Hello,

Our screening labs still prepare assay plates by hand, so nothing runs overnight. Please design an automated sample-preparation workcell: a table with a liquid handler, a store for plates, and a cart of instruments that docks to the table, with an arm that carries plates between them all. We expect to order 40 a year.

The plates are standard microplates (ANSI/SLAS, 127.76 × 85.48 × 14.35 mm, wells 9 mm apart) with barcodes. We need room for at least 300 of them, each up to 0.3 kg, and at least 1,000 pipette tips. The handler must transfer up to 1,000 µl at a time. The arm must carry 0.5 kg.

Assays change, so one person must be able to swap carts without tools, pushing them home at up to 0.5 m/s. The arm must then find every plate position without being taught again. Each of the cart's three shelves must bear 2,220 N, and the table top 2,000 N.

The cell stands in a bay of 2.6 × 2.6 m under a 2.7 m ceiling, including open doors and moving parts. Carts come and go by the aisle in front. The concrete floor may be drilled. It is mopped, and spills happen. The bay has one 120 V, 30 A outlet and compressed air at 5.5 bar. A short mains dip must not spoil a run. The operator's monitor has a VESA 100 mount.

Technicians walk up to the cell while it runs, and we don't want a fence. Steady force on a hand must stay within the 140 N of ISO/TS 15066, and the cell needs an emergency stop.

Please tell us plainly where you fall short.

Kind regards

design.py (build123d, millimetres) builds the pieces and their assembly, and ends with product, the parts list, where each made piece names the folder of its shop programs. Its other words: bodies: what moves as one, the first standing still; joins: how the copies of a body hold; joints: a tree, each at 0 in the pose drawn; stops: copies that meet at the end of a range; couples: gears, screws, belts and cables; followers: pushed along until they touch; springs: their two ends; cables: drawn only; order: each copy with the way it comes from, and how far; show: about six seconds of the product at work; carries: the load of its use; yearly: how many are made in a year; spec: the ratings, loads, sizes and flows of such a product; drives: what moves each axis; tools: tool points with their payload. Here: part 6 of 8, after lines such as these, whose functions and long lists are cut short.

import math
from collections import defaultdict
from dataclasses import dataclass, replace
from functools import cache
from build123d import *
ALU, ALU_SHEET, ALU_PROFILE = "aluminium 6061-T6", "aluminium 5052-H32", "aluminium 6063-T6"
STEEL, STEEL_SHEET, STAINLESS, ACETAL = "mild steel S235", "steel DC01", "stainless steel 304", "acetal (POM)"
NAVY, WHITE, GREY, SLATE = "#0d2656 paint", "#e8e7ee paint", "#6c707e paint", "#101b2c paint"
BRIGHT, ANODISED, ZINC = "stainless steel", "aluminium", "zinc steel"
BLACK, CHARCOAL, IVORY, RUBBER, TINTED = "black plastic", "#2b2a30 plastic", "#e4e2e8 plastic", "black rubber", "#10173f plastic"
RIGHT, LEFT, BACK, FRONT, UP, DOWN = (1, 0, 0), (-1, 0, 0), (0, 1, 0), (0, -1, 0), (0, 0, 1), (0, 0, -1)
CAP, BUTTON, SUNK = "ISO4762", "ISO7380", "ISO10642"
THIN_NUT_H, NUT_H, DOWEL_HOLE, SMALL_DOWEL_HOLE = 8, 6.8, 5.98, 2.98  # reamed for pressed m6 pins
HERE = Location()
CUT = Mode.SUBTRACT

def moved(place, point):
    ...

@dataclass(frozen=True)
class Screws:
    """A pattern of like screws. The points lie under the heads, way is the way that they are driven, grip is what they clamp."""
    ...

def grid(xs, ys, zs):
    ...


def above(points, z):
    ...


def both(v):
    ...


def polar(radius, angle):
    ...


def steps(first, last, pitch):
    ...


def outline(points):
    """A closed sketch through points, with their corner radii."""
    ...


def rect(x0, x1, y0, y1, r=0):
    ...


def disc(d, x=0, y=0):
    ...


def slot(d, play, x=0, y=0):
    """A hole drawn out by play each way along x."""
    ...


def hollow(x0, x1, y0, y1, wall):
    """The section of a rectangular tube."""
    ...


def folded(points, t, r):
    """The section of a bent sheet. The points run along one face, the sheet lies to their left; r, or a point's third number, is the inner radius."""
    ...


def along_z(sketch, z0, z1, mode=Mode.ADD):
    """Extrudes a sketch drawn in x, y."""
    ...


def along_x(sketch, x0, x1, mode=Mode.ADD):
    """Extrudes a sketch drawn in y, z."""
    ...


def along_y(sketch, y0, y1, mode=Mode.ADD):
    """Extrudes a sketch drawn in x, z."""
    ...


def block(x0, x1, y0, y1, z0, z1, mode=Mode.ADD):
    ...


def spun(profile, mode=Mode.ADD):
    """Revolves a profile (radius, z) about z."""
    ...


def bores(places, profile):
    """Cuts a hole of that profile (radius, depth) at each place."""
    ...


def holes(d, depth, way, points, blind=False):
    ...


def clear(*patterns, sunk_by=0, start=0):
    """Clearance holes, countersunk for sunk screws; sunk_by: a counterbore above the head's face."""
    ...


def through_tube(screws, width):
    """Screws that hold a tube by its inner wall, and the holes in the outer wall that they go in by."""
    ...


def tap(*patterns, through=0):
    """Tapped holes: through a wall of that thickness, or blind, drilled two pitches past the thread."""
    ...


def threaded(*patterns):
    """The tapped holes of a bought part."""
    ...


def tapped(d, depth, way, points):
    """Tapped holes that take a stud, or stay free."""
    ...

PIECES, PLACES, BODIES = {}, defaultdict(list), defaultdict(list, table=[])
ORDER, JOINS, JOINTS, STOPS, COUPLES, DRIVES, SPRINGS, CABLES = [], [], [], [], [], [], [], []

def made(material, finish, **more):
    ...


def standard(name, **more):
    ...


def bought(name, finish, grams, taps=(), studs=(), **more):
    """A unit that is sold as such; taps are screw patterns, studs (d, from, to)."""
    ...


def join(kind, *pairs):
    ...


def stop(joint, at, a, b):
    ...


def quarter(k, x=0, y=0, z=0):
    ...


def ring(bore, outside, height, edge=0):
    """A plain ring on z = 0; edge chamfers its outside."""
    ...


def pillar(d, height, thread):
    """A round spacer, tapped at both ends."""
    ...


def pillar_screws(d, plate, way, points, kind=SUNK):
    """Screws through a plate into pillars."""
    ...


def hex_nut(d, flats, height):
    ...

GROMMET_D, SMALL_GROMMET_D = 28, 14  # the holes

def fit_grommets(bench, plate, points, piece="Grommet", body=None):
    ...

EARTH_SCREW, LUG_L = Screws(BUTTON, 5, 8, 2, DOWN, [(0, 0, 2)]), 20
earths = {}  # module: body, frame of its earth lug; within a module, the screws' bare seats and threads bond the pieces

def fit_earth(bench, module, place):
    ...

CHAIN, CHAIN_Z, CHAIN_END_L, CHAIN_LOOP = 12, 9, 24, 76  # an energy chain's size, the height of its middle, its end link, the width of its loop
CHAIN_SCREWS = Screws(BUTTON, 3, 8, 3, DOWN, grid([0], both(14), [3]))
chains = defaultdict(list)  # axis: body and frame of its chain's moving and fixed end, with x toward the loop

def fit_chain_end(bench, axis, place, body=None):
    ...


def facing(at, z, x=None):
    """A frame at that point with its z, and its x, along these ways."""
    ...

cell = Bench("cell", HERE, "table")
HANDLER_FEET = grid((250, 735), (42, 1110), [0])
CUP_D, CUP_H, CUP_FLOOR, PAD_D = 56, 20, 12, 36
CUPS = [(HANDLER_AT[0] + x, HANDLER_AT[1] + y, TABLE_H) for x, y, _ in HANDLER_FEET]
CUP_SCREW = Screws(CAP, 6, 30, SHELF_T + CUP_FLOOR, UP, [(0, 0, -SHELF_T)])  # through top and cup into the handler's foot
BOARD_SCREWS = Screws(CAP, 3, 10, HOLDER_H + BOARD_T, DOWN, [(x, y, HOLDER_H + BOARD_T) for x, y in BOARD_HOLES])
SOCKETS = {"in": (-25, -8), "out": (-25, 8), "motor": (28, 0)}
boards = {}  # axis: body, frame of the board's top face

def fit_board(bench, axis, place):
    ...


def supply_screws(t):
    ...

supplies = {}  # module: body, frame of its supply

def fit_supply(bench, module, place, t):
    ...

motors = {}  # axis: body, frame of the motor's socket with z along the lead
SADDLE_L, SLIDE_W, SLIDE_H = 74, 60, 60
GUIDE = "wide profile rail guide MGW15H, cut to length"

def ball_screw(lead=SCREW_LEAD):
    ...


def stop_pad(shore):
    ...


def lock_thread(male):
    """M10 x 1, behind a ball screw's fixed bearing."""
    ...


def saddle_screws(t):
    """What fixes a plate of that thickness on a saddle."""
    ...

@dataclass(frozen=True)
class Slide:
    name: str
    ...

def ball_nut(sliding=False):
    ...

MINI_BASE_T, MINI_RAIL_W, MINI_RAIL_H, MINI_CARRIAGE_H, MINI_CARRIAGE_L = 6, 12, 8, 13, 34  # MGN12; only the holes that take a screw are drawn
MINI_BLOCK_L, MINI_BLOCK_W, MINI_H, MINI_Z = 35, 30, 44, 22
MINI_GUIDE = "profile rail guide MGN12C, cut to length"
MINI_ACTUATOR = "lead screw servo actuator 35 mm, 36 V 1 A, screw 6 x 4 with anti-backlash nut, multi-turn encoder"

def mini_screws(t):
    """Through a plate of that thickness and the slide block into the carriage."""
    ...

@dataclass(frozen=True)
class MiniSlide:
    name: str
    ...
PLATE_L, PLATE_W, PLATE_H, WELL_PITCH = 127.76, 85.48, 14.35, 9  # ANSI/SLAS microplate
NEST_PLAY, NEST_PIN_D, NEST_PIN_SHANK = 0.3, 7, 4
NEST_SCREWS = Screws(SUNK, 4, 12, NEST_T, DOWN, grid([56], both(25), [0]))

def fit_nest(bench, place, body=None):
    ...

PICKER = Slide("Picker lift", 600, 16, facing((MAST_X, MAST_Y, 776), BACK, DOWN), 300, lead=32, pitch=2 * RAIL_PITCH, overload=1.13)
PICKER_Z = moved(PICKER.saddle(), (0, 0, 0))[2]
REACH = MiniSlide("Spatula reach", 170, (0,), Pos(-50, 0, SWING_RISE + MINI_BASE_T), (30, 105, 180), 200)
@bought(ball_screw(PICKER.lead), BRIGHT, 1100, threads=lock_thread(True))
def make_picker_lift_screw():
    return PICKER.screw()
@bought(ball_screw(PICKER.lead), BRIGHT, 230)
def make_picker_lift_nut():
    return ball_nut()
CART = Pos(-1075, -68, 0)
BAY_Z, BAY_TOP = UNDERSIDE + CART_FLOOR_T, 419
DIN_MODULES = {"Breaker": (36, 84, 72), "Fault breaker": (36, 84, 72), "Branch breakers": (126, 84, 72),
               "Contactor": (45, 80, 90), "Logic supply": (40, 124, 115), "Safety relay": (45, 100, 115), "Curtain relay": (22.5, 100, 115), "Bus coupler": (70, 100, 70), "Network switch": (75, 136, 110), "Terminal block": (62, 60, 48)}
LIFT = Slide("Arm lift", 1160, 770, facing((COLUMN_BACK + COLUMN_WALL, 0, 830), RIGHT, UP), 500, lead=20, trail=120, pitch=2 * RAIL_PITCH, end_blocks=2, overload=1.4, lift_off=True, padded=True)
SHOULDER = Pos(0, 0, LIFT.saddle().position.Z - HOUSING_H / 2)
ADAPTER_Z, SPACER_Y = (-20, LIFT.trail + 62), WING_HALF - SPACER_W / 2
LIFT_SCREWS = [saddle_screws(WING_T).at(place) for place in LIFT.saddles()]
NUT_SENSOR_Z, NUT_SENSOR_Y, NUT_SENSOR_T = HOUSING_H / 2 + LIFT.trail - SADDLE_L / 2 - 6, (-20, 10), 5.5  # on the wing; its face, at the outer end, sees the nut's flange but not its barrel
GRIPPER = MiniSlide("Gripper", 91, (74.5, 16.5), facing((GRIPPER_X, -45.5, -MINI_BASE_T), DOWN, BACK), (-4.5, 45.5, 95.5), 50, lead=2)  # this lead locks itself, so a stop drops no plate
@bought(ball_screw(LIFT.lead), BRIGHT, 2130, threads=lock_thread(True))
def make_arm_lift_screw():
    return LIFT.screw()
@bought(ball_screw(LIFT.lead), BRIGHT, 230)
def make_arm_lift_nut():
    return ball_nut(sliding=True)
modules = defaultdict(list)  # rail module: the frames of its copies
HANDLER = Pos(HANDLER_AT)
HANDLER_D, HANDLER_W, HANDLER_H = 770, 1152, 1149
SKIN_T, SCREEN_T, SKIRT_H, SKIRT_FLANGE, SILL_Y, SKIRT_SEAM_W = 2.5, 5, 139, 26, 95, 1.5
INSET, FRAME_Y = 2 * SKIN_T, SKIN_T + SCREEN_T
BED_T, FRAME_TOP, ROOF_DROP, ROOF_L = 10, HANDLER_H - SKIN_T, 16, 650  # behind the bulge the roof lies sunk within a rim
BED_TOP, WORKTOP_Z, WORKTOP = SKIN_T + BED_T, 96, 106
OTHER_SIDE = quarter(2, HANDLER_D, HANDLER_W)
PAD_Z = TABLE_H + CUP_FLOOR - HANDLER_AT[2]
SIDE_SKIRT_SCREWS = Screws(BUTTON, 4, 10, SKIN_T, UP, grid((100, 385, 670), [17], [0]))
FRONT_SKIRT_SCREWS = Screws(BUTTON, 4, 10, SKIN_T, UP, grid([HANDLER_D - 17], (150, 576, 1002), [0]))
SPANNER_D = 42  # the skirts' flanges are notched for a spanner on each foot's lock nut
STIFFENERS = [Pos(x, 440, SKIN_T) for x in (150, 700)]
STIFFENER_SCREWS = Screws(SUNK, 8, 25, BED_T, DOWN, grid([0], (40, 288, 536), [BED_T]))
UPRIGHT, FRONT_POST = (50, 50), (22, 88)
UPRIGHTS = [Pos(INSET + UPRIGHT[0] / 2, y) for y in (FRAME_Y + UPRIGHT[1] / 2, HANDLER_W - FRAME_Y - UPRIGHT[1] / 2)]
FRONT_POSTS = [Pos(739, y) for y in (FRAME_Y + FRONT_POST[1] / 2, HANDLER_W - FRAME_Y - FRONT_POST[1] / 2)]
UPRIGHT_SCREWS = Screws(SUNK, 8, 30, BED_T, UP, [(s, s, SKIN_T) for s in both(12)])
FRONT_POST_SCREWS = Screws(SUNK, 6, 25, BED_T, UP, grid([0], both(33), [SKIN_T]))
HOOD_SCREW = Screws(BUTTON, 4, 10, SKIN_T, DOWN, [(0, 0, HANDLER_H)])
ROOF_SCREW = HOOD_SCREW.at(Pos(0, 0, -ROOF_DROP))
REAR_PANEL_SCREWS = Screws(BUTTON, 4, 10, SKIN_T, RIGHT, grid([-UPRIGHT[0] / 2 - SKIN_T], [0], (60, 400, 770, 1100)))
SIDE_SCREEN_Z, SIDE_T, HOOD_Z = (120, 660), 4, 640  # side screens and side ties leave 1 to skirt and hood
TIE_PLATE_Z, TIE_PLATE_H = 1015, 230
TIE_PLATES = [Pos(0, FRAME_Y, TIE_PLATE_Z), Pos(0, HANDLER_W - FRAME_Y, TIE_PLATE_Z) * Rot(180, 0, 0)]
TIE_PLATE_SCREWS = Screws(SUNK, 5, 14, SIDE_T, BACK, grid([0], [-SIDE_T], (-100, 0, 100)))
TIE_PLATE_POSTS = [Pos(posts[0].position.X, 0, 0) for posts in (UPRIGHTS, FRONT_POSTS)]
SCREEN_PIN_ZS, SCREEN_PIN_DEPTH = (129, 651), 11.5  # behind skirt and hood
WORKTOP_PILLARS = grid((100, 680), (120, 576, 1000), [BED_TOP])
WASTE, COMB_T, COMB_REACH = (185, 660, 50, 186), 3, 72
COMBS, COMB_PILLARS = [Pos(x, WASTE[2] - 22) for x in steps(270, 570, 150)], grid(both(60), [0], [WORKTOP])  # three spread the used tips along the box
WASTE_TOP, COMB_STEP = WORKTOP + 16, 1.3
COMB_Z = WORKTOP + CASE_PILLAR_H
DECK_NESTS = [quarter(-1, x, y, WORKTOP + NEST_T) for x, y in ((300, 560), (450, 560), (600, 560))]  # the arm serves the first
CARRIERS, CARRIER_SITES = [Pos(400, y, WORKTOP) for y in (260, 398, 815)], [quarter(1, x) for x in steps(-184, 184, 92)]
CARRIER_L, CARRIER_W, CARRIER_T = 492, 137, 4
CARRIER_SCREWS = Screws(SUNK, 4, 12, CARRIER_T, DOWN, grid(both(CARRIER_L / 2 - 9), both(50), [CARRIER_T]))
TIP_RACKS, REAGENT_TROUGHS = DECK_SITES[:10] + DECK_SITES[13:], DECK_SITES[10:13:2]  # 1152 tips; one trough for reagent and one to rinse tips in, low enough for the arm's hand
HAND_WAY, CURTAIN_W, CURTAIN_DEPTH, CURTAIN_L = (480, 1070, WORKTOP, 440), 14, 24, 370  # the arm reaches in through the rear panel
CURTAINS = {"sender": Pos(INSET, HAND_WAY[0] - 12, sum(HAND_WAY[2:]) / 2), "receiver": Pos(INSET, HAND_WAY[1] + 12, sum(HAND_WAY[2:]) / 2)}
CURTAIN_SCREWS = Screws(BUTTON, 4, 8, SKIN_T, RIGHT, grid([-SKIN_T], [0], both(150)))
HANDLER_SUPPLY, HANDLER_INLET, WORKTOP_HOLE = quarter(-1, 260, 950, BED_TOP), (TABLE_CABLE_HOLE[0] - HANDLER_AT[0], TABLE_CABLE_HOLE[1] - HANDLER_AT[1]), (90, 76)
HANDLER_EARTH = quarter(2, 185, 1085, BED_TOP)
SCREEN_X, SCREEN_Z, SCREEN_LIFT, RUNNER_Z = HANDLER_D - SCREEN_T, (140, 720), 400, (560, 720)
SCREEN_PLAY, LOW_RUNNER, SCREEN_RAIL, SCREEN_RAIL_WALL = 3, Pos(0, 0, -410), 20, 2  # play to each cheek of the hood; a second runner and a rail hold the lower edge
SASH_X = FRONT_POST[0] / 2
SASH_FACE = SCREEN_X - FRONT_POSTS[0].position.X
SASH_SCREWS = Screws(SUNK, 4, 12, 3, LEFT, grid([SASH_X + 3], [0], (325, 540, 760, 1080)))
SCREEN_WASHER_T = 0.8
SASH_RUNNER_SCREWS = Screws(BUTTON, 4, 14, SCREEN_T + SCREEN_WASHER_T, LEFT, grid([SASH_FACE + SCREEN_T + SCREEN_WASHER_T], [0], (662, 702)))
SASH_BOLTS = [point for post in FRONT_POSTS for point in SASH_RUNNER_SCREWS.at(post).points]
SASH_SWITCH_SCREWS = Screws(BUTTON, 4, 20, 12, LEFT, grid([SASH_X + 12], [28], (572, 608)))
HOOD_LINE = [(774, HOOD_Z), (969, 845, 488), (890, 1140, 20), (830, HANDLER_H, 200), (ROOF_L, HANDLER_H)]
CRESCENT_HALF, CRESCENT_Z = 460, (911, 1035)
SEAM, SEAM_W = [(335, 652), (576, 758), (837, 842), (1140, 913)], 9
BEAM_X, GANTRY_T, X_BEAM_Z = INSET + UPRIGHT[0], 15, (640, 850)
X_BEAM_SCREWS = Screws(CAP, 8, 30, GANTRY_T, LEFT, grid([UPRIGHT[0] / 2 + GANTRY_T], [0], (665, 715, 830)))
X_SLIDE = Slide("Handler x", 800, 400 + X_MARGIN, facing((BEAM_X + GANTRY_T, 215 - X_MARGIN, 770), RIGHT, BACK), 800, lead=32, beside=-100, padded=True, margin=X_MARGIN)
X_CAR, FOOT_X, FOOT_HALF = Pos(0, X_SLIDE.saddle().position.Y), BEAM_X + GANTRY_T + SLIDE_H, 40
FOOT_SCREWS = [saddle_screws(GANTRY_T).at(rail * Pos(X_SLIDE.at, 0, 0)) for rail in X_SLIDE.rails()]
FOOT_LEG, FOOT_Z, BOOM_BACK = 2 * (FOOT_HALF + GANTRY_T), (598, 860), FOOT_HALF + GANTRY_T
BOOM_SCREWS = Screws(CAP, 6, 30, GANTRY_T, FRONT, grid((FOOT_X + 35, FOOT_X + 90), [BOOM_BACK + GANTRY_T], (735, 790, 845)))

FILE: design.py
TUBE_WALL, BEAM_TUBE_W, BEAM_TUBE_Z, BOOM_TUBE_W, BOOM_TUBE_Z = 4, 40, (675, 835), 60, (870, 930)  # a tube behind beam and boom keeps each from twisting
BEAM_TUBE_SCREWS = Screws(CAP, 6, 16, TUBE_WALL, RIGHT, grid([BEAM_X - TUBE_WALL], (80, 210, 576, 942, 1072), (695, 815)))
BOOM_TUBE_SCREWS = Screws(CAP, 6, 16, TUBE_WALL, FRONT, grid((155, 235, 395, 555, 675), [BOOM_BACK + TUBE_WALL], (882, 918)))
Y_SLIDE = Slide("Handler y", 450, 240, X_CAR * facing((210, FOOT_HALF, 900), FRONT, RIGHT), 500, padded=True)
Z_PLATE_T, Z_PLATE_HALF, Z_FLANGE_T, Z_FLANGE_H = 10, 42, 6, 45
Y_CAR = Pos(Y_SLIDE.saddle().position.X, Y_SLIDE.saddle().position.Y - SLIDE_H - Z_PLATE_T)
Z_SLIDE = Slide("Handler z", 250, 10, Y_CAR * facing((0, 0, 584), FRONT, DOWN), 400)
HEAD = Z_SLIDE.saddle() * Pos(0, 0, SLIDE_H + MINI_BASE_T)  # x runs down, z stands on the head plate
GANTRY_BOARDS = {"handler x": facing((BEAM_X + GANTRY_T, 130, 827), RIGHT, BACK), "handler y": X_CAR * Pos(200, BOOM_BACK + BOOM_TUBE_W / 2, BOOM_TUBE_Z[1]),
                 "handler z": Y_CAR * facing((0, 0, 836), FRONT, RIGHT), "plunger": Y_CAR * facing((0, Z_PLATE_T, 745), BACK, RIGHT)}
TROUGH_T, TROUGH_Z, CHAIN_ARM_Z = 3, 533, BOOM_TUBE_Z[1] + 2 * CHAIN_Z + CHAIN_LOOP
TROUGH_SCREWS = Screws(BUTTON, 5, 12, TROUGH_T, LEFT, grid([UPRIGHT[0] / 2 + TROUGH_T], both(12), [TROUGH_Z + 20]))
X_CHAIN = quarter(1, FOOT_X - CHAIN_Z, 600, TROUGH_Z), facing((FOOT_X, 0, TROUGH_Z + CHAIN_Z + CHAIN_LOOP), LEFT, BACK)  # in the trough, on the boom's foot
Y_CHAIN = Pos(420, BOOM_BACK + BOOM_TUBE_W / 2, BOOM_TUBE_Z[1]), facing((0, Z_PLATE_T + SLIDE_H + GANTRY_T + BOOM_TUBE_W / 2, CHAIN_ARM_Z), DOWN, RIGHT)  # on the boom's tube, under the chain arm
CHAIN_ARM_SCREWS = Screws(BUTTON, 4, 10, TROUGH_T, FRONT, grid(both(8), [Z_PLATE_T + TROUGH_T], [950]))
PLUNGER = MiniSlide("Plunger", 42, (8,), Pos(-20, 0, 0), (-12.5, 37.5), 40)  # 6 mm pistons: 1180 microlitres
CHANNELS, CHANNEL_Z, HEAD_HALF = steps(-31.5, 31.5, WELL_PITCH), 52, 48  # these share one ram
RAM_T, RAM_END, PISTON_D, PISTON_L, PISTON_HEAD, PISTON_PAD_T, PISTON_BORE = 16, 27.5, 6, 60, 2, 1, 6.03
PISTON_SEAT = PISTON_HEAD + 0.85 * PISTON_PAD_T  # the pistons float sideways in the ram, and their bores guide them
BLOCK_X, BLOCK_H, BORE_L, GLAND_T, NOZZLE_SEAT = (58, 124), 62, 54, 4, 7
POCKET_D, POCKET_H = 7.6, 1.3  # for an O-ring above, a nozzle's flange below
OTHER_END, RAM_GLAND = quarter(2, sum(BLOCK_X)), quarter(2, BLOCK_X[0] + RAM_END)
RAM = PLUNGER.frame * Pos(PLUNGER.blocks[0], 0, 0)
BLOCK_SCREWS = Screws(CAP, 5, 60, 55, DOWN, grid((78, 104), both(41), [55]))
GLAND_SCREWS = Screws(SUNK, 3, 12, GLAND_T, RIGHT, grid([BLOCK_X[0] - GLAND_T], both(41), [CHANNEL_Z]))
NOZZLE_L, TIP_GRIP, TIP_L, TIP_BORE, SEAL_BAND = 20, 10, 85, 5.12, 1


def screen_pins(post, half, hand):
    """The pins in a post's outer face that a side screen hangs on; hand is -1 on the near side."""
    return [post * facing((0, hand * (half - SCREEN_PIN_DEPTH), z), (0, hand, 0)) for z in SCREEN_PIN_ZS]


def drill_sides(half):
    """For a side screen's pins and a side tie, on either face of a post."""
    for hand in both(1):
        tap(TIE_PLATE_SCREWS.at(quarter(hand + 1, 0, hand * half, TIE_PLATE_Z)))
        holes(DOWEL_HOLE, SCREEN_PIN_DEPTH, (0, -hand, 0), grid([0], [hand * half], SCREEN_PIN_ZS), blind=True)


def worktop_screws(z, way):
    return pillar_screws(6, BED_T, way, above(WORKTOP_PILLARS, z))


@made(ALU, ANODISED)
def make_handler_bed():
    with BuildPart() as part:
        along_z(rect(INSET, HANDLER_D - INSET, INSET, HANDLER_W - INSET, 2), SKIN_T, BED_TOP)
        along_z(rect(350, 640, 480, 940, 20), SKIN_T, BED_TOP, CUT)
        holes(GROMMET_D, BED_T, DOWN, [(*HANDLER_INLET, BED_TOP)])
        clear(*(UPRIGHT_SCREWS.at(p) for p in UPRIGHTS), *(FRONT_POST_SCREWS.at(p) for p in FRONT_POSTS), *(STIFFENER_SCREWS.at(p) for p in STIFFENERS), worktop_screws(SKIN_T, UP), supply_screws(BED_T).at(HANDLER_SUPPLY))
        tap(SIDE_SKIRT_SCREWS, SIDE_SKIRT_SCREWS.at(OTHER_SIDE), FRONT_SKIRT_SCREWS, EARTH_SCREW.at(HANDLER_EARTH), tapped(12, BED_T, UP, above(HANDLER_FEET, SKIN_T)), through=BED_T)
    return part.part


@made(ALU, SLATE)
def make_bed_stiffener():
    with BuildPart() as part:
        block(-15, 15, 0, 576, -40, 0)
        tap(STIFFENER_SCREWS)
    return part.part


HOLD_DOWN = CUP_SCREW.at(Pos(0, 0, PAD_Z - CUP_FLOOR))


@bought("levelling foot M12, swivel pad 36 with hold-down thread M6", BRIGHT, 95, taps=[HOLD_DOWN], studs=[(12, (0, 0, PAD_Z + 12), (0, 0, BED_TOP - 1))])
def make_handler_foot():
    with BuildPart() as part:
        spun([(0, PAD_Z), (PAD_D / 2, PAD_Z), (PAD_D / 2, PAD_Z + 6), (6, PAD_Z + 10), (6, BED_TOP - 2), (5, BED_TOP - 1), (0, BED_TOP - 1)])
        threaded(HOLD_DOWN)
    return part.part


@standard("ISO4035 M12")
def make_foot_nut():
    return hex_nut(12, 18, 6)


def spanner_notches(feet):
    for x, y, _ in feet:
        along_z(disc(SPANNER_D, x, y), 0, SKIN_T, CUT)


@made(ALU_SHEET, WHITE)
def make_side_skirt():
    with BuildPart() as part:
        along_x(folded([(0, SKIRT_H), (0, 0), (SKIRT_FLANGE, 0)], SKIN_T, SKIN_T), 0, HANDLER_D)
        for x, inward in ((0, 1), (HANDLER_D, -1)):
            along_z(outline([(x, INSET), (x + inward * (INSET + 1), INSET), (x + inward * (SKIRT_FLANGE + 1), SKIRT_FLANGE), (x, SKIRT_FLANGE)]), 0, SKIN_T, CUT)
        spanner_notches(HANDLER_FEET[::2] + [moved(OTHER_SIDE, foot) for foot in HANDLER_FEET[1::2]])
        clear(SIDE_SKIRT_SCREWS)
    return part.part


@made(ALU_SHEET, WHITE)
def make_front_skirt():
    inner = HANDLER_D - SKIRT_FLANGE
    with BuildPart() as part:
        along_y(folded([(inner, 0), (HANDLER_D, 0), (HANDLER_D, SKIRT_H)], SKIN_T, SKIN_T), INSET + 0.2, HANDLER_W - INSET - 0.2)
        for y, inward in ((INSET, 1), (HANDLER_W - INSET, -1)):
            along_z(outline([(inner, y), (HANDLER_D - INSET, y), (inner, y + inward * (SKIRT_FLANGE - INSET))]), 0, SKIN_T, CUT)
        along_x(rect(SILL_Y, HANDLER_W - SILL_Y, WORKTOP, SKIRT_H), inner, HANDLER_D, CUT)
        for y in (SILL_Y, HANDLER_W - SILL_Y - SKIRT_SEAM_W):  # the seams beside the corner covers; they stop short of the bend
            along_x(rect(y, y + SKIRT_SEAM_W, 16, SKIRT_H), inner, HANDLER_D, CUT)
        spanner_notches(HANDLER_FEET[2:])
        clear(FRONT_SKIRT_SCREWS)
    return part.part


@made(ALU, ANODISED)
def make_upright():
    with BuildPart() as part:
        block(*both(UPRIGHT[0] / 2), *both(UPRIGHT[1] / 2), BED_TOP, FRAME_TOP - ROOF_DROP)
        tap(UPRIGHT_SCREWS, ROOF_SCREW, REAR_PANEL_SCREWS, X_BEAM_SCREWS, TROUGH_SCREWS)
        drill_sides(UPRIGHT[1] / 2)
    return part.part


@made(ALU, WHITE)
def make_front_post():
    with BuildPart() as part:
        block(*both(FRONT_POST[0] / 2), *both(FRONT_POST[1] / 2), BED_TOP, FRAME_TOP)
        tap(FRONT_POST_SCREWS, HOOD_SCREW, SASH_SCREWS, SASH_SWITCH_SCREWS)
        drill_sides(FRONT_POST[1] / 2)
    return part.part


@made(ALU, ANODISED)
def make_side_tie():  # makes a portal of upright and front post
    with BuildPart() as part:
        along_y(rect(INSET, FRONT_POSTS[0].position.X + SASH_X, *both(TIE_PLATE_H / 2), 4), -SIDE_T, 0)
        clear(*(TIE_PLATE_SCREWS.at(p) for p in TIE_PLATE_POSTS))
    return part.part


@made(ALU, ANODISED)
def make_worktop_pillar():
    return pillar(20, WORKTOP_Z - BED_TOP, 6)


COMB_FOOT_SCREWS = pillar_screws(6, BED_T, UP, above(COMB_PILLARS, WORKTOP_Z))
COMB_SCREWS = pillar_screws(6, COMB_T, DOWN, above(COMB_PILLARS, COMB_Z + COMB_T), BUTTON)


@made(ALU, ANODISED)
def make_worktop():
    near, far, sill, post = FRAME_Y + 1, HANDLER_W - FRAME_Y - 1, HANDLER_D - SKIN_T - 0.5, 727
    with BuildPart() as part:
        along_z(outline([(BEAM_X + 1, near), (post, near), (post, SILL_Y + 2), (sill, SILL_Y + 2), (sill, HANDLER_W - SILL_Y - 2), (post, HANDLER_W - SILL_Y - 2), (post, far), (BEAM_X + 1, far)]), WORKTOP_Z, WORKTOP)
        along_z(rect(*WASTE, 8), WORKTOP_Z, WORKTOP, CUT)
        holes(GROMMET_D, BED_T, DOWN, [(*WORKTOP_HOLE, WORKTOP)])
        holes(6.5, BED_T, DOWN, grid([750], steps(126, 1026, 25), [WORKTOP]))  # the carriers' grid
        clear(worktop_screws(WORKTOP, DOWN), *(COMB_FOOT_SCREWS.at(p) for p in COMBS))
        tap(*(NEST_SCREWS.at(p) for p in DECK_NESTS), *(CARRIER_SCREWS.at(p) for p in CARRIERS), through=BED_T)
    return part.part


@made(STAINLESS, BRIGHT)
def make_tip_comb():  # strips the tips as the head rises, four and then four
    with BuildPart() as part:
        along_z(outline([(-70, -12, 5), (70, -12, 5), (70, 14, 5), (40, COMB_REACH, 3), (-40, COMB_REACH, 3), (-70, 14, 5)]), COMB_Z, COMB_Z + COMB_T)
        for x in CHANNELS:
            along_z(rect(x - 3.1, x + 3.1, COMB_REACH - 14, COMB_REACH + 10, 3), COMB_Z, COMB_Z + COMB_T, CUT)
        along_z(rect(0, 70, COMB_REACH - 20, COMB_REACH + 10, 3), COMB_Z, COMB_Z + COMB_STEP, CUT)
        clear(COMB_SCREWS)
    return part.part


@made(ALU, ANODISED)
def make_deck_carrier():  # each window takes the ANSI/SLAS footprint
    with BuildPart() as part:
        along_z(rect(*both(CARRIER_L / 2), *both(CARRIER_W / 2), 4), 0, CARRIER_T)
        for site in CARRIER_SITES:
            along_z(site * rect(*both(PLATE_L / 2 + NEST_PLAY), *both(PLATE_W / 2 + NEST_PLAY), 2), 0, CARRIER_T, CUT)
        clear(CARRIER_SCREWS)
    return part.part


@bought("reagent trough 240 ml, ANSI/SLAS footprint", IVORY, 45, material="PP", prop=True)
def make_reagent_trough():
    with BuildPart() as part:
        along_z(rect(*both(PLATE_L / 2), *both(PLATE_W / 2), 3), 0, 31)
        along_z(rect(*both(PLATE_L / 2 - 2), *both(PLATE_W / 2 - 2), 2), 8, 31, CUT)
        along_z(rect(*both(PLATE_L / 2 - 2), *both(PLATE_W / 2 - 2), 2), 0, 6, CUT)
    return part.part


@bought("waste box 6.5 l with rim", IVORY, 370, material="PP", prop=True)
def make_waste_box():
    x0, x1, y0, y1 = WASTE
    with BuildPart() as part:
        along_z(rect(x0 + 1, x1 - 1, y0 + 1, y1 - 1, 8), BED_TOP, WASTE_TOP)
        along_z(rect(x0 - 7, x1 + 7, y0 - 7, y1 + 7, 16), WASTE_TOP - 2, WASTE_TOP)  # a rim to lift it by
        along_z(rect(x0 + 3, x1 - 3, y0 + 3, y1 - 3, 6), BED_TOP + 2, WASTE_TOP, CUT)
    return part.part


@bought("rack for 96 pipette tips", "#d9b530 plastic", 120, material="PP", prop=True)
def make_tip_rack():
    with BuildPart() as part:
        along_z(rect(*both(PLATE_L / 2), *both(PLATE_W / 2), 3), 0, 92)
        along_z(rect(*both(PLATE_L / 2 - 2), *both(PLATE_W / 2 - 2), 2), 0, 88, CUT)
        holes(7.4, 4, DOWN, grid(steps(-49.5, 49.5, WELL_PITCH), CHANNELS, [92]))
    return part.part


@made(ALU_SHEET, WHITE)
def make_rear_panel():
    with BuildPart() as part:
        along_x(rect(FRAME_Y, HANDLER_W - FRAME_Y, BED_TOP, FRAME_TOP - ROOF_DROP - 0.5, 2), SKIN_T, INSET)
        along_x(rect(*HAND_WAY, 15), SKIN_T, INSET, CUT)
        for z in steps(980, 1080, 20):
            along_x(rect(426, 726, z, z + 8, 3.9), SKIN_T, INSET, CUT)
        clear(*(REAR_PANEL_SCREWS.at(p) for p in UPRIGHTS), *(CURTAIN_SCREWS.at(p) for p in CURTAINS.values()))
    return part.part


# A hand or the arm in the rear opening holds the handler's drives. They stand in 0.12 s, in which a hand goes 240 (ISO 13855); nearer to the curtain the head runs at half speed.
CURTAIN = "safety light curtain type 4, 24 V, resolution 14, field 350"


def curtain_bar(toward):
    """Its window faces that way along y."""
    with BuildPart() as part:
        along_z(rect(0, CURTAIN_DEPTH, *both(CURTAIN_W / 2), 2), *both(CURTAIN_L / 2))
        block(6, 14, *sorted((toward * (CURTAIN_W / 2 - 1), toward * CURTAIN_W / 2)), *both(CURTAIN_L / 2 - 10), CUT)
        threaded(CURTAIN_SCREWS)
    return part.part


@bought(CURTAIN + ", sender", "#f2c200 paint", 160, taps=[CURTAIN_SCREWS])
def make_curtain_sender():
    return curtain_bar(1)


@bought(CURTAIN + ", receiver", "#f2c200 paint", 160, taps=[CURTAIN_SCREWS])
def make_curtain_receiver():
    return curtain_bar(-1)


def side_screen(k):
    """Skirt and hood keep it on its pins; the slots let it grow with the heat."""
    y = (FRAME_Y - SIDE_T, HANDLER_W - FRAME_Y)[k]
    with BuildPart() as part:
        along_y(rect(0, SCREEN_X - 0.5, *SIDE_SCREEN_Z, 2), y, y + SIDE_T)
        for z in SCREEN_PIN_ZS:
            along_y(disc(6.3, UPRIGHTS[k].position.X, z), y, y + SIDE_T, CUT)
            along_y(slot(6.3, 1.5, FRONT_POSTS[k].position.X, z), y, y + SIDE_T, CUT)
    return part.part


@bought("self-adhesive foam strip 5 x 1.5, cut to 740", RUBBER, 1, material="foam")
def make_glazing_strip():  # on the skirt, squeezed to 1; it presses a side screen onto its posts
    with BuildPart() as part:
        block(15, HANDLER_D - 15, SKIN_T, FRAME_Y - SIDE_T, SKIRT_H - 6, SKIRT_H - 1)
    return part.part


@made("acrylic", TINTED)
def make_near_screen():
    return side_screen(0)


@made("acrylic", TINTED)
def make_far_screen():
    return side_screen(1)

@made("acrylic", TINTED)
def make_front_screen():
    with BuildPart() as part:
        along_x(rect(SKIN_T + SCREEN_PLAY, HANDLER_W - SKIN_T - SCREEN_PLAY, *SCREEN_Z, 2), SCREEN_X, HANDLER_D)
        holes(5.5, SCREEN_T + SCREEN_WASHER_T, LEFT, SASH_BOLTS)  # wide, for its growth with the heat
    return part.part


@made(ALU_PROFILE, ANODISED)
def make_screen_rail():  # stiffens the screen's lower edge, and is its grip
    with BuildPart() as part:
        along_y(hollow(SCREEN_X - SCREEN_RAIL, SCREEN_X, SCREEN_Z[0], SCREEN_Z[0] + SCREEN_RAIL, SCREEN_RAIL_WALL), SILL_Y + 5, HANDLER_W - SILL_Y - 5)
    return part.part


@standard("ISO7089 M4")
def make_screen_washer():
    return ring(4.3, 9, SCREEN_WASHER_T)


SASH = "sash balance with two runners, stroke 400, constant-force spring 20 N, friction brake 15 N"


@bought(SASH, ANODISED, 640)
def make_sash_rail():
    low, high = RUNNER_Z[0] + LOW_RUNNER.position.Z, RUNNER_Z[1] + SCREEN_LIFT
    with BuildPart() as part:
        block(SASH_X, SASH_X + 12, -17, 17, low - 8, high + 8)
        along_z(rect(SASH_X + 3, SASH_X + 9, -14, 14) + rect(SASH_X + 9, SASH_X + 12, -9, 9), low, high, CUT)
        clear(SASH_SCREWS)
    return part.part


@bought(SASH, BLACK, 55, taps=[SASH_RUNNER_SCREWS])
def make_sash_runner():
    with BuildPart() as part:
        along_z(rect(SASH_X + 3.05, SASH_X + 8.95, -13.95, 13.95) + rect(SASH_X + 8.95, SASH_FACE, -8.5, 8.5), *RUNNER_Z)
        threaded(SASH_RUNNER_SCREWS)
    return part.part


@bought("coded magnet, self-adhesive", CHARCOAL, 8)
def make_sash_magnet():
    with BuildPart() as part:
        along_x(rect(40, 52, 572, 608, 2), SASH_FACE - 10, SASH_FACE)
    return part.part


@bought("magnetic safety switch 24 V, two channels, on at 6", CHARCOAL, 25)
def make_sash_switch():
    with BuildPart() as part:
        along_x(rect(19, 37, 562, 618, 2), SASH_X, SASH_X + 12)
        clear(SASH_SWITCH_SCREWS)
    return part.part


def hood_section():
    return folded(HOOD_LINE, SKIN_T, SKIN_T)


def bulge():
    """Middle and outer radius of the hood's curved front."""
    arc = hood_section().edges().filter_by(GeomType.CIRCLE).sort_by(SortBy.RADIUS)[-1]
    return Vector(arc.arc_center), arc.radius


def on_bulge(shape, height, thickness):
    """A shape (y, z) as a layer of the curved front, from that height over its face inward."""
    middle, radius = bulge()
    arc = Plane.XZ * Edge.make_three_point_arc(*(middle + polar(radius + height, a) for a in (-50, 0, 20)))
    patch = (Face.extrude(arc, (0, HANDLER_W, 0)) & Solid.extrude(Plane.YZ * shape, (1000, 0, 0))).faces()[0]
    return Solid.thicken(patch, -math.copysign(thickness, patch.normal_at().X))


def through_bulge(shape):
    """Cuts a shape (y, z) through the curved front, square to the sheet."""
    add(on_bulge(shape, 0.5, SKIN_T + 1), mode=CUT)


@made(ALU_SHEET, WHITE)
def make_hood_skin():
    middle, (low, high) = HANDLER_W / 2, CRESCENT_Z
    left, right = (middle - CRESCENT_HALF, high), (middle + CRESCENT_HALF, high)
    upper, lower = (Edge.make_spline([Vector(y, z + s) for y, z in SEAM]) for s in both(SEAM_W / 2))
    with BuildPart() as part:
        along_y(hood_section(), SKIN_T, HANDLER_W - SKIN_T)
        through_bulge(Face(Wire([Edge.make_line(left, right), Edge.make_three_point_arc(right, (middle, low), left)])))
        through_bulge(Face(Wire([upper, Edge.make_line(upper @ 1, lower @ 1), lower, Edge.make_line(lower @ 0, upper @ 0)])))
        clear(*(HOOD_SCREW.at(p) for p in FRONT_POSTS))
    return part.part


@made(ALU_SHEET, WHITE)
def make_hood_cheek():
    with BuildPart() as part:
        along_y(outline([(x, z, *(v + SKIN_T for v in r)) for x, z, *r in HOOD_LINE[:-1]] + [(0, HANDLER_H), (0, HOOD_Z)]), 0, SKIN_T)
    return part.part


@made(ALU_SHEET, WHITE)
def make_hood_roof():
    floor = FRAME_TOP - ROOF_DROP
    with BuildPart() as part:
        along_y(folded([(0, HANDLER_H), (0, floor), (ROOF_L, floor), (ROOF_L, HANDLER_H)], SKIN_T, SKIN_T), SKIN_T, HANDLER_W - SKIN_T)
        for y in (0, HANDLER_W - FRAME_Y):  # the rim's rear corners stay open
            block(0, INSET, y, y + FRAME_Y, floor, HANDLER_H, CUT)
        clear(*(ROOF_SCREW.at(p) for p in UPRIGHTS))
    return part.part


WINDOW_T, WINDOW_ANGLES = 3, (-39, 10)


@made("acrylic", "#0b101e plastic")
def make_hood_window():
    middle, radius = bulge()
    (low, high), radius = WINDOW_ANGLES, radius - SKIN_T
    ends = [middle + polar(radius, a) + polar(lip, a + 90) for a, lip in ((low, -4), (high, 4))]
    corner = middle + polar(radius / math.cos(math.radians(high - low) / 2), (low + high) / 2)
    with BuildPart() as part:
        along_y(folded([tuple(p)[:2] for p in (ends[0], corner, ends[1])], WINDOW_T, radius - WINDOW_T), 80, HANDLER_W - 8)
    return part.part


@bought("self-adhesive trim bead 6 x 2, cut to length", RUBBER, 12, material="rubber")
def make_window_bead():
    """It follows the crescent's lower edge."""
    middle, (low, high) = HANDLER_W / 2, CRESCENT_Z
    r = (CRESCENT_HALF**2 + (high - low) ** 2) / (2 * (high - low))
    band = disc(2 * (r - 8), middle, low + r) - disc(2 * (r - 14), middle, low + r)
    with BuildPart() as part:
        add(on_bulge((band & rect(middle - 400, middle + 400, low, high)).face(), 2 - SKIN_T, 2))
    return part.part


@made(ALU, ANODISED)
def make_gantry_beam():
    with BuildPart() as part:
        block(BEAM_X, BEAM_X + GANTRY_T, FRAME_Y + 1, HANDLER_W - FRAME_Y - 1, *X_BEAM_Z)
        clear(*(X_BEAM_SCREWS.at(p) for p in UPRIGHTS))
        tap(BEAM_TUBE_SCREWS, BOARD_SCREWS.at(GANTRY_BOARDS["handler x"]), through=GANTRY_T)
        X_SLIDE.drill_base(GANTRY_T)
    return part.part


@made(ALU_PROFILE, ANODISED)
def make_beam_tube():
    end = FRAME_Y + UPRIGHT[1] + 2
    with BuildPart() as part:
        along_y(hollow(BEAM_X - BEAM_TUBE_W, BEAM_X, *BEAM_TUBE_Z, TUBE_WALL), end, HANDLER_W - end)
        through_tube(BEAM_TUBE_SCREWS, BEAM_TUBE_W)
    return part.part


def boom_foot_section():
    """An angle; the boom stands in its corner."""
    x, y = FOOT_X + GANTRY_T, BOOM_BACK + GANTRY_T
    return outline([(FOOT_X, -FOOT_HALF), (x, -FOOT_HALF), (x, BOOM_BACK), (FOOT_X + FOOT_LEG, BOOM_BACK), (FOOT_X + FOOT_LEG, y), (FOOT_X, y)])


@made(ALU, ANODISED)
def make_boom_foot():
    with BuildPart() as part:
        along_z(boom_foot_section(), *FOOT_Z)
        clear(BOOM_SCREWS, *(screws.at(X_CAR.inverse()) for screws in FOOT_SCREWS))
        tap(CHAIN_SCREWS.at(X_CHAIN[1]))
    return part.part


@made(ALU, ANODISED)
def make_boom():
    root, over = FOOT_X + GANTRY_T, FOOT_Z[1] + 4
    with BuildPart() as part:
        along_y(outline([(root, 718, 5), (FOOT_X + FOOT_LEG, 718, 20), (380, 855, 120), (726, 865, 5), (726, 935, 5), (103, 935, 5), (103, over, 5), (root, over, 3)]), FOOT_HALF, BOOM_BACK)
        tap(BOOM_SCREWS, BOOM_TUBE_SCREWS, through=GANTRY_T)
        Y_SLIDE.drill_base(GANTRY_T, X_CAR.inverse())
    return part.part


@made(ALU_PROFILE, ANODISED)
def make_boom_tube():
    with BuildPart() as part:
        along_x(hollow(BOOM_BACK, BOOM_BACK + BOOM_TUBE_W, *BOOM_TUBE_Z, TUBE_WALL), FOOT_X, 720)
        through_tube(BOOM_TUBE_SCREWS, BOOM_TUBE_W)
        tap(BOARD_SCREWS.at(X_CAR.inverse() * GANTRY_BOARDS["handler y"]), CHAIN_SCREWS.at(Y_CHAIN[0]), through=TUBE_WALL)
    return part.part


def column_plate_section():
    """A channel round the slide."""
    half = [(Z_PLATE_HALF, Z_PLATE_T), (Z_PLATE_HALF, -Z_FLANGE_H), (Z_PLATE_HALF - Z_FLANGE_T, -Z_FLANGE_H), (Z_PLATE_HALF - Z_FLANGE_T, 0)]
    return outline([(x, y, 1) for x, y in (*half, *((-x, y) for x, y in half[::-1]))])


@made(ALU_PROFILE, ANODISED)
def make_column_plate():
    local = Y_CAR.inverse()
    with BuildPart() as part:
        along_z(column_plate_section(), 266, 962)
        clear(saddle_screws(Z_PLATE_T).at(local * Y_SLIDE.saddle()))
        tap(CHAIN_ARM_SCREWS, *(BOARD_SCREWS.at(local * GANTRY_BOARDS[axis]) for axis in ("handler z", "plunger")), through=Z_PLATE_T)
        Z_SLIDE.drill_base(Z_PLATE_T, local)
    return part.part


@made(ALU_SHEET, ANODISED)
def make_chain_trough():
    floor, lip = TROUGH_Z - TROUGH_T, FOOT_X + 18
    with BuildPart() as part:
        along_y(folded([(BEAM_X, floor + 35), (BEAM_X, floor), (lip, floor), (lip, floor + 22)], TROUGH_T, 1.5 * TROUGH_T), FRAME_Y + 1, HANDLER_W - FRAME_Y - 1)
        clear(*(TROUGH_SCREWS.at(p) for p in UPRIGHTS))
        holes(GROMMET_D, TROUGH_T, DOWN, [(*WORKTOP_HOLE, TROUGH_Z)])
        tap(CHAIN_SCREWS.at(X_CHAIN[0]), through=TROUGH_T)
    return part.part


@made(ALU_SHEET, ANODISED)
def make_chain_arm():
    top = CHAIN_ARM_Z + TROUGH_T
    with BuildPart() as part:
        along_x(folded([(Y_CHAIN[1].position.Y + 20, top), (Z_PLATE_T, top), (Z_PLATE_T, 938)], TROUGH_T, 1.5 * TROUGH_T), -15, 15)
        clear(CHAIN_ARM_SCREWS)
        tap(CHAIN_SCREWS.at(Y_CHAIN[1]), through=TROUGH_T)
    return part.part


@bought(GUIDE, BRIGHT, 2700)
def make_handler_x_rail():
    return X_SLIDE.rail()


@bought(ball_screw(X_SLIDE.lead), BRIGHT, 1445, threads=lock_thread(True))
def make_handler_x_screw():
    return X_SLIDE.screw()


@bought(stop_pad(90), RUBBER, 4, material="rubber")
def make_handler_x_pad():
    return X_SLIDE.pad()


@bought(ball_screw(X_SLIDE.lead), BRIGHT, 230)
def make_handler_x_nut():
    return ball_nut()


@bought(GUIDE, BRIGHT, 1600)
def make_handler_y_rail():
    return Y_SLIDE.rail()


@bought(ball_screw(), BRIGHT, 880, threads=lock_thread(True))
def make_handler_y_screw():
    return Y_SLIDE.screw()


@bought(stop_pad(90), RUBBER, 2.5, material="rubber")
def make_handler_y_pad():
    return Y_SLIDE.pad()


@bought(GUIDE, BRIGHT, 1020)
def make_handler_z_rail():
    return Z_SLIDE.rail()


@bought(ball_screw(), BRIGHT, 560, threads=lock_thread(True))
def make_handler_z_screw():
    return Z_SLIDE.screw()


@bought(MINI_GUIDE, BRIGHT, 48)
def make_plunger_rail():
    return PLUNGER.rail()


@bought(MINI_ACTUATOR, BRIGHT, 28)
def make_plunger_screw():
    return PLUNGER.screw()


@made(ALU, ANODISED)
def make_head_plate():
    with BuildPart() as part:
        along_z(outline([(-52, -32, 4), (45, -32, 10), (62, -HEAD_HALF, 6), (BLOCK_X[1], -HEAD_HALF, 4), (BLOCK_X[1], HEAD_HALF, 4), (62, HEAD_HALF, 6), (45, 32, 10), (-52, 32, 4)]), -MINI_BASE_T, 0)
        PLUNGER.drill_base()
        clear(saddle_screws(MINI_BASE_T).at(Pos(0, 0, -SLIDE_H - MINI_BASE_T)))
        tap(BLOCK_SCREWS, through=MINI_BASE_T)
    return part.part


@made(ALU, ANODISED)
def make_ram():
    with BuildPart() as part:
        block(-MINI_BLOCK_L / 2, RAM_END, *both(HEAD_HALF), MINI_H, MINI_H + RAM_T)
        holes(POCKET_D, PISTON_SEAT, LEFT, grid([RAM_END], CHANNELS, [CHANNEL_Z]))
        clear(mini_screws(RAM_T))
        tap(GLAND_SCREWS.at(RAM_GLAND))
    return part.part


def piston(allowance=0):
    """allowance: what the lathe leaves on the shank for grinding."""
    r, head = PISTON_D / 2 + allowance, POCKET_D / 2 - 0.2
    with BuildPart() as part:
        spun([(0, -PISTON_HEAD), (head, -PISTON_HEAD), (head, 0), (r, 0), (r, PISTON_L - 1.5), (PISTON_D / 2 - 0.5, PISTON_L), (0, PISTON_L)])
    return part.part


@made(STAINLESS, BRIGHT)
def make_piston():
    return piston()


@bought("rubber disc 6.5 x 1", RUBBER, 0.05, material="rubber")
def make_piston_pad():  # takes up a piston's end play
    with BuildPart() as part:
        along_z(disc(6.5), -PISTON_SEAT, PISTON_PAD_T - PISTON_SEAT)
    return part.part


@made(ACETAL, IVORY)
def make_pipette_block():
    top, bottom = BLOCK_X
    with BuildPart() as part:
        block(top, bottom, *both(HEAD_HALF), 0, BLOCK_H)
        bores([facing((top, y, CHANNEL_Z), LEFT) for y in CHANNELS], [(PISTON_BORE / 2, 0), (PISTON_BORE / 2, BORE_L), (2.5, BORE_L), (2.5, bottom - top)])
        for x, way in ((top, RIGHT), (bottom, LEFT)):
            holes(POCKET_D, POCKET_H, way, grid([x], CHANNELS, [CHANNEL_Z]))
        clear(BLOCK_SCREWS, sunk_by=BLOCK_H - BLOCK_SCREWS.grip)
        tap(GLAND_SCREWS, GLAND_SCREWS.at(OTHER_END))
    return part.part


@standard("ORING 6x1", material="rubber FKM")
def make_piston_seal():
    with BuildPart() as part:
        Torus(PISTON_D / 2 + 0.5, 0.5)
    return part.part


@made(ALU, ANODISED)
def make_gland_plate():
    with BuildPart() as part:
        block(BLOCK_X[0] - GLAND_T, BLOCK_X[0], *both(HEAD_HALF), CHANNEL_Z - 10, CHANNEL_Z + 10)
        holes(6.5, GLAND_T, LEFT, grid([BLOCK_X[0]], CHANNELS, [CHANNEL_Z]))
        clear(GLAND_SCREWS)
    return part.part


@made(STAINLESS, BRIGHT)
def make_nozzle():
    """A pilot lines the tip up, and only a narrow band grips and seals it, with about 13 N; a shoulder ends the push."""
    band, pilot, mouth = TIP_BORE / 2 + 0.03, TIP_BORE / 2 - 0.03, NOZZLE_L - TIP_GRIP
    with BuildPart() as part:
        spun([(1.25, -NOZZLE_SEAT), (2.2, -NOZZLE_SEAT), (2.53, 0.6 - NOZZLE_SEAT), (2.53, -POCKET_H), (3.75, -POCKET_H), (3.75, 0), (2.9, 0), (2.9, mouth - 0.8),
              (band, mouth - 0.5), (band, mouth + SEAL_BAND), (pilot, mouth + SEAL_BAND + 0.3), (pilot, NOZZLE_L - 1.5), (1.9, NOZZLE_L), (1.25, NOZZLE_L)])
    return part.part


@bought("disposable pipette tip, 1000 microlitres", BLACK, 0.8, material="PP")
def make_pipette_tip():
    with BuildPart() as part:
        spun([(TIP_BORE / 2, 0), (3.9, 0), (3.9, 12), (3.5, 12), (3.3, 50), (0.7, TIP_L), (0.4, TIP_L), (2.85, 50), (3, 14), (TIP_BORE / 2, TIP_GRIP)])
    return part.part


def build_head(gantry):
    head = gantry.aside("pipette head", HEAD, "handler z")
    head.put("Head plate")
    PLUNGER.fit(head)
    gantry.take(head, FRONT)
    gantry.screw(saddle_screws(MINI_BASE_T), place=Z_SLIDE.saddle(), body="handler z")
    ram = head.aside("ram", RAM, "plunger")
    ram.put("Ram")
    for piece in ("Piston pad", "Piston"):
        ram.put_all(piece, [facing((RAM_END, y, CHANNEL_Z), RIGHT) for y in CHANNELS], RIGHT)
    ram.put("Gland plate", RAM_GLAND, RIGHT, PISTON_L + 5)
    ram.screw(GLAND_SCREWS, place=RAM_GLAND)
    gantry.take(ram, FRONT)
    gantry.screw(mini_screws(RAM_T), place=HEAD * RAM, body="plunger")
    pump = head.aside("pipette block")
    body = pump.put("Pipette block")
    pump.put_all("Piston seal", [facing((BLOCK_X[0] + POCKET_H / 2, y, CHANNEL_Z), RIGHT) for y in CHANNELS], LEFT)
    pump.put("Gland plate", side=LEFT)
    pump.screw(GLAND_SCREWS)
    mouths = [facing((BLOCK_X[1], y, CHANNEL_Z), RIGHT) for y in CHANNELS]
    nozzles = pump.put_all("Nozzle", mouths, RIGHT)
    pump.put("Gland plate", OTHER_END, RIGHT)  # holds the nozzles in while tips are stripped
    pump.screw(GLAND_SCREWS, place=OTHER_END)
    join("press", *((nozzle, body) for nozzle in nozzles), *zip(pump.put_all("Pipette tip", [m * Pos(0, 0, NOZZLE_L - TIP_GRIP) for m in mouths], RIGHT), nozzles))
    gantry.take(pump, DOWN)
    gantry.screw(BLOCK_SCREWS, place=HEAD, body="handler z")


def build_gantry(handler):
    gantry = handler.aside("gantry")
    X_SLIDE.fit(gantry, gantry.put("Gantry beam"))
    gantry.put("Beam tube", side=LEFT)
    gantry.screw(BEAM_TUBE_SCREWS, then=(-BEAM_TUBE_W, 0, 0))
    fit_board(gantry, "handler x", GANTRY_BOARDS["handler x"])
    foot = handler.aside("boom foot", X_CAR, "handler x")
    foot.put("Boom foot")
    fit_chain_end(foot, "handler x", X_CHAIN[1])
    gantry.take(foot, RIGHT)
    gantry.screw(*FOOT_SCREWS, body="handler x")
    boom = handler.aside("boom", body="handler x")
    Y_SLIDE.fit(boom, boom.put("Boom", X_CAR))
    boom.put("Boom tube", X_CAR, BACK)
    boom.screw(BOOM_TUBE_SCREWS, place=X_CAR, then=(0, BOOM_TUBE_W, 0))
    fit_board(boom, "handler y", GANTRY_BOARDS["handler y"])
    column = handler.aside("pipette column", body="handler y")
    Z_SLIDE.fit(column, column.put("Column plate", Y_CAR))
    column.put("Chain arm", Y_CAR, BACK)
    column.screw(CHAIN_ARM_SCREWS, place=Y_CAR)
    fit_chain_end(column, "handler y", Y_CAR * Y_CHAIN[1])
    fit_chain_end(boom, "handler y", X_CAR * Y_CHAIN[0])
    gantry.take(boom, travel=150)
    gantry.screw(BOOM_SCREWS, place=X_CAR, body="handler x")
    for axis in ("handler z", "plunger"):
        fit_board(column, axis, GANTRY_BOARDS[axis])
    gantry.take(column, FRONT)
    gantry.screw(saddle_screws(Z_PLATE_T), place=Y_SLIDE.saddle(), body="handler y")
    build_head(gantry)
    trough = handler.aside("chain trough")
    fit_grommets(trough, trough.put("Chain trough"), [(*WORKTOP_HOLE, TROUGH_Z)])
    fit_chain_end(trough, "handler x", X_CHAIN[0])
    handler.take(trough, RIGHT)
    handler.screw(*(TROUGH_SCREWS.at(p) for p in UPRIGHTS))
    handler.take(gantry, travel=520)
    handler.screw(*(X_BEAM_SCREWS.at(p) for p in UPRIGHTS))


def build_worktop(handler, bed):
    top = handler.aside("worktop")
    plate = top.put("Worktop")
    fit_grommets(top, plate, [(*WORKTOP_HOLE, WORKTOP)])
    for place in COMBS:
        top.put_all("Case pillar", [place * Pos(p) for p in COMB_PILLARS])
        top.screw(COMB_FOOT_SCREWS, place=place)
        top.put("Tip comb", place)
        top.screw(COMB_SCREWS, place=place)
    top.put_all("Deck carrier", CARRIERS)
    top.screw(*(CARRIER_SCREWS.at(place) for place in CARRIERS))
    nests = [fit_nest(top, place) for place in DECK_NESTS]
    handler.take(top, travel=FRAME_TOP)
    handler.screw(worktop_screws(WORKTOP, DOWN))
    join("rests", (handler.put("Waste box", travel=110, then=(0, 100, 0)), bed))
    join("rests", *zip(handler.put_all("Microplate", DECK_NESTS[1:], travel=20), nests[1:]))
    for name, sites in (("Tip rack", TIP_RACKS), ("Reagent trough", REAGENT_TROUGHS)):
        join("rests", *((ware, plate) for ware in handler.put_all(name, sites, travel=20)))


def build_enclosure(handler, uprights, front_posts):
    rear = handler.aside("rear panel")
    rear.put("Rear panel")
    for name, place in CURTAINS.items():
        rear.put(f"Curtain {name}", place, RIGHT)
        rear.screw(CURTAIN_SCREWS, place=place)
    handler.take(rear, LEFT)
    handler.screw(*(REAR_PANEL_SCREWS.at(p) for p in UPRIGHTS))
    for k, (name, side) in enumerate((("Near screen", FRONT), ("Far screen", BACK))):
        for post, place, size in ((uprights[k], UPRIGHTS[k], UPRIGHT), (front_posts[k], FRONT_POSTS[k], FRONT_POST)):
            join("press", *((pin, post) for pin in handler.put_all("Dowel pin", screen_pins(place, size[1] / 2, side[1]), side)))
        handler.put(name, side=side)
        handler.put("Side tie", TIE_PLATES[k], side)
        handler.screw(*(TIE_PLATE_SCREWS.at(p) for p in TIE_PLATE_POSTS), place=TIE_PLATES[k])
    for place, side in ((HERE, FRONT), (OTHER_SIDE, BACK)):
        skirt = handler.aside(f"side skirt {len(PLACES['Side skirt']) + 1}", place)
        join("glue", (skirt.put("Side skirt"), skirt.put("Glazing strip", side=BACK)))
        handler.take(skirt, side)
        handler.screw(SIDE_SKIRT_SCREWS, place=place)
    handler.put("Front skirt", side=RIGHT)
    handler.screw(FRONT_SKIRT_SCREWS)
    low_runners = []
    for post in FRONT_POSTS:
        *sash, low = handler.step([handler.copy("Sash rail", post), *(handler.copy("Sash runner", post * place, "front screen") for place in (HERE, LOW_RUNNER))], RIGHT)
        low_runners.append(low)
        handler.screw(SASH_SCREWS, place=post)
    handler.put("Sash switch", FRONT_POSTS[0], RIGHT)
    handler.screw(SASH_SWITCH_SCREWS, place=FRONT_POSTS[0])
    pane = handler.aside("front screen", body="front screen")
    screen = pane.put("Front screen")
    join("glue", *((name, screen) for name in (pane.put("Screen rail", side=LEFT), *low_runners)))  # foam tape, which gives with the heat
    handler.take(pane, RIGHT)
    join("glue", (handler.put("Sash magnet", FRONT_POSTS[0], BACK, body="front screen"), screen))
    handler.put_all("Screen washer", [facing(p, LEFT) for p in SASH_BOLTS], RIGHT, body="front screen")
    handler.screw(*(SASH_RUNNER_SCREWS.at(p) for p in FRONT_POSTS), body="front screen")
    handler.joint("front screen", "slide", "table", moved(FRONT_POSTS[1], (SASH_X + 6, 0, RUNNER_Z[1])), UP, [0, SCREEN_LIFT], holds_by=sash)
    stop("front screen", 0, sash[0], low)
    stop("front screen", SCREEN_LIFT, *sash)
    hood = handler.aside("hood")
    skin = hood.put("Hood skin")
    roof, cheeks = hood.put("Hood roof", side=LEFT), (hood.put("Hood cheek", side=FRONT), hood.put("Hood cheek", Pos(0, HANDLER_W - SKIN_T), BACK))
    join("weld", (skin, roof), *((sheet, cheek) for sheet in (skin, roof) for cheek in cheeks))  # TIG, dressed flush
    window = hood.put("Hood window", side=LEFT, travel=300, then=(0, 0, -450))
    join("glue", (window, skin), (hood.put("Window bead", side=RIGHT), window))  # foam tape, which gives with the heat
    handler.take(hood, RIGHT, 3, then=(0, 0, HANDLER_H - HOOD_Z + 10))
    handler.screw(*(ROOF_SCREW.at(p) for p in UPRIGHTS), *(HOOD_SCREW.at(p) for p in FRONT_POSTS))

def build_handler():
    handler = cell.aside("handler", HANDLER)
    bed = handler.put("Handler bed")
    fit_grommets(handler, bed, [(*HANDLER_INLET, BED_TOP)])
    fit_earth(handler, "handler", HANDLER_EARTH)
    uprights, front_posts = handler.put_all("Upright", UPRIGHTS), handler.put_all("Front post", FRONT_POSTS)
    handler.put_all("Worktop pillar", [Pos(p) for p in WORKTOP_PILLARS])
    handler.screw(*(UPRIGHT_SCREWS.at(p) for p in UPRIGHTS), *(FRONT_POST_SCREWS.at(p) for p in FRONT_POSTS), worktop_screws(SKIN_T, UP))
    fit_supply(handler, "handler", HANDLER_SUPPLY, BED_T)
    handler.put_all("Bed stiffener", STIFFENERS, DOWN)
    handler.screw(*(STIFFENER_SCREWS.at(p) for p in STIFFENERS))
    handler.put_all("Foot nut", [facing(p, DOWN, BACK) for p in above(HANDLER_FEET, SKIN_T)], DOWN)
    handler.put_all("Handler foot", [Pos(p) for p in HANDLER_FEET], DOWN)
    build_worktop(handler, bed)
    build_gantry(handler)
    build_enclosure(handler, uprights, front_posts)
    cell.put_all("Foot cup", [Pos(cup) for cup in CUPS])
    cell.take(handler)
    cell.screw(*(CUP_SCREW.at(Pos(cup)) for cup in CUPS), then=(0, 0, -100))


# ================================================================ Cables
# Ties and clips, the CAN terminators and the instruments' data leads aren't drawn, and an energy chain is drawn as one thick cable

FEED, MAINS, CORD = 12, 8, 6.5  # diameters of three cores of 4, 1.5 and 0.82 mm2: 30, 16 and 10 A
TRUNK, BUS, LEAD, SIGNAL, EARTH, HOSE = 7, 5, 4, 3.5, 3, 8  # the trunk has two cores a pole, 17 A
BEND = 3.3  # x the diameter


def on(body, frame, *points):
    return [(body, Vector(moved(frame, p))) for p in points]


def cable(d, *runs, finish=RUBBER):
    """Lays a cable through the points of these runs, with its corners rounded."""
    stops, through = [stop for run in runs for stop in run], []
    legs = [b - a for (_, a), (_, b) in zip(stops, stops[1:])]
    room = [leg.length / (1 if k in (0, len(legs) - 1) else 2) - 0.5 for k, leg in enumerate(legs)]
    through.append((*stops[0], legs[0]))
    for k, (body, corner) in enumerate(stops[1:-1]):
        before, after = legs[k].normalized(), legs[k + 1].normalized()
        cut = min(max(BEND * d * math.tan(math.radians(before.get_angle(after)) / 2), d), room[k], room[k + 1])
        through += [(body, corner - before * cut, before), (body, corner + after * cut, after)]
    through.append((*stops[-1], legs[-1]))
    CABLES.append({"d": d, "finish": finish, "through": [[body, [round(v, 1) for v in at], [round(v, 3) for v in way.normalized()]] for body, at, way in through]})


def plug(axis, socket, rise=40):
    """From a socket of a drive board, straight out."""
    body, frame = boards[axis]
    return on(body, frame, (*SOCKETS[socket], 1), (*SOCKETS[socket], rise))


def into(axis, socket, rise=40):
    return plug(axis, socket, rise)[::-1]


def motor(axis, rise=18):
    body, frame = motors[axis]
    return on(body, frame, (0, 0, rise), (0, 0, 0))


def terminal(module, y, rise=40):
    """From the terminals of a 36 V supply, straight up."""
    return on(*supplies[module], (-100, y, 22), (-100, y, 22 + rise))


def rail(name, row, height, copy=0, way=0):
    """From a terminal of a rail module up to that height over the floor; row 0 is the front one."""
    _, depth, top = DIN_MODULES[name]
    x, y = 6 + 10 * way, both(depth / 2 - 7)[row]
    return on("cart", modules[name][copy], (x, y, 0.7 * top), (x, y, height - BAY_Z))


def breaker(name, way, level, lane=None):
    """From under a breaker down to that level, and then back along the bay to lane."""
    x, y, z = moved(CART.inverse() * modules[name][0], (9 + 18 * way, -DIN_MODULES[name][1] / 2, 30))
    return on("cart", CART, (x, y, z), (x, y, level), *[(x, lane, level)] * bool(lane))


def chain(axis, slack):
    """Lays an energy chain, whose loop stands slack beyond its fixed end; gives the runs into that end and out of the moving one."""
    moving, fixed = chains[axis]
    mouth, crown = CHAIN_END_L / 2, CHAIN_END_L / 2 + slack
    beyond = moved(moving[1].inverse() * fixed[1], (crown, 0, 0))[0]
    cable(CHAIN, on(*fixed, (mouth, 0, CHAIN_Z), (crown, 0, CHAIN_Z)), on(*moving, (beyond, 0, CHAIN_Z), (mouth, 0, CHAIN_Z)), finish=BLACK)
    return on(*fixed, (-mouth - 38, 0, CHAIN_Z), (mouth, 0, CHAIN_Z)), on(*moving, (mouth, 0, CHAIN_Z), (-mouth - 38, 0, CHAIN_Z))


def earth(module, *runs):
    """The protective conductor, through these runs to a module's lug."""
    cable(EARTH, *runs, on(*earths[module], (LUG_L + 20, 0, 3), (LUG_L, 0, 3)), finish="green plastic")
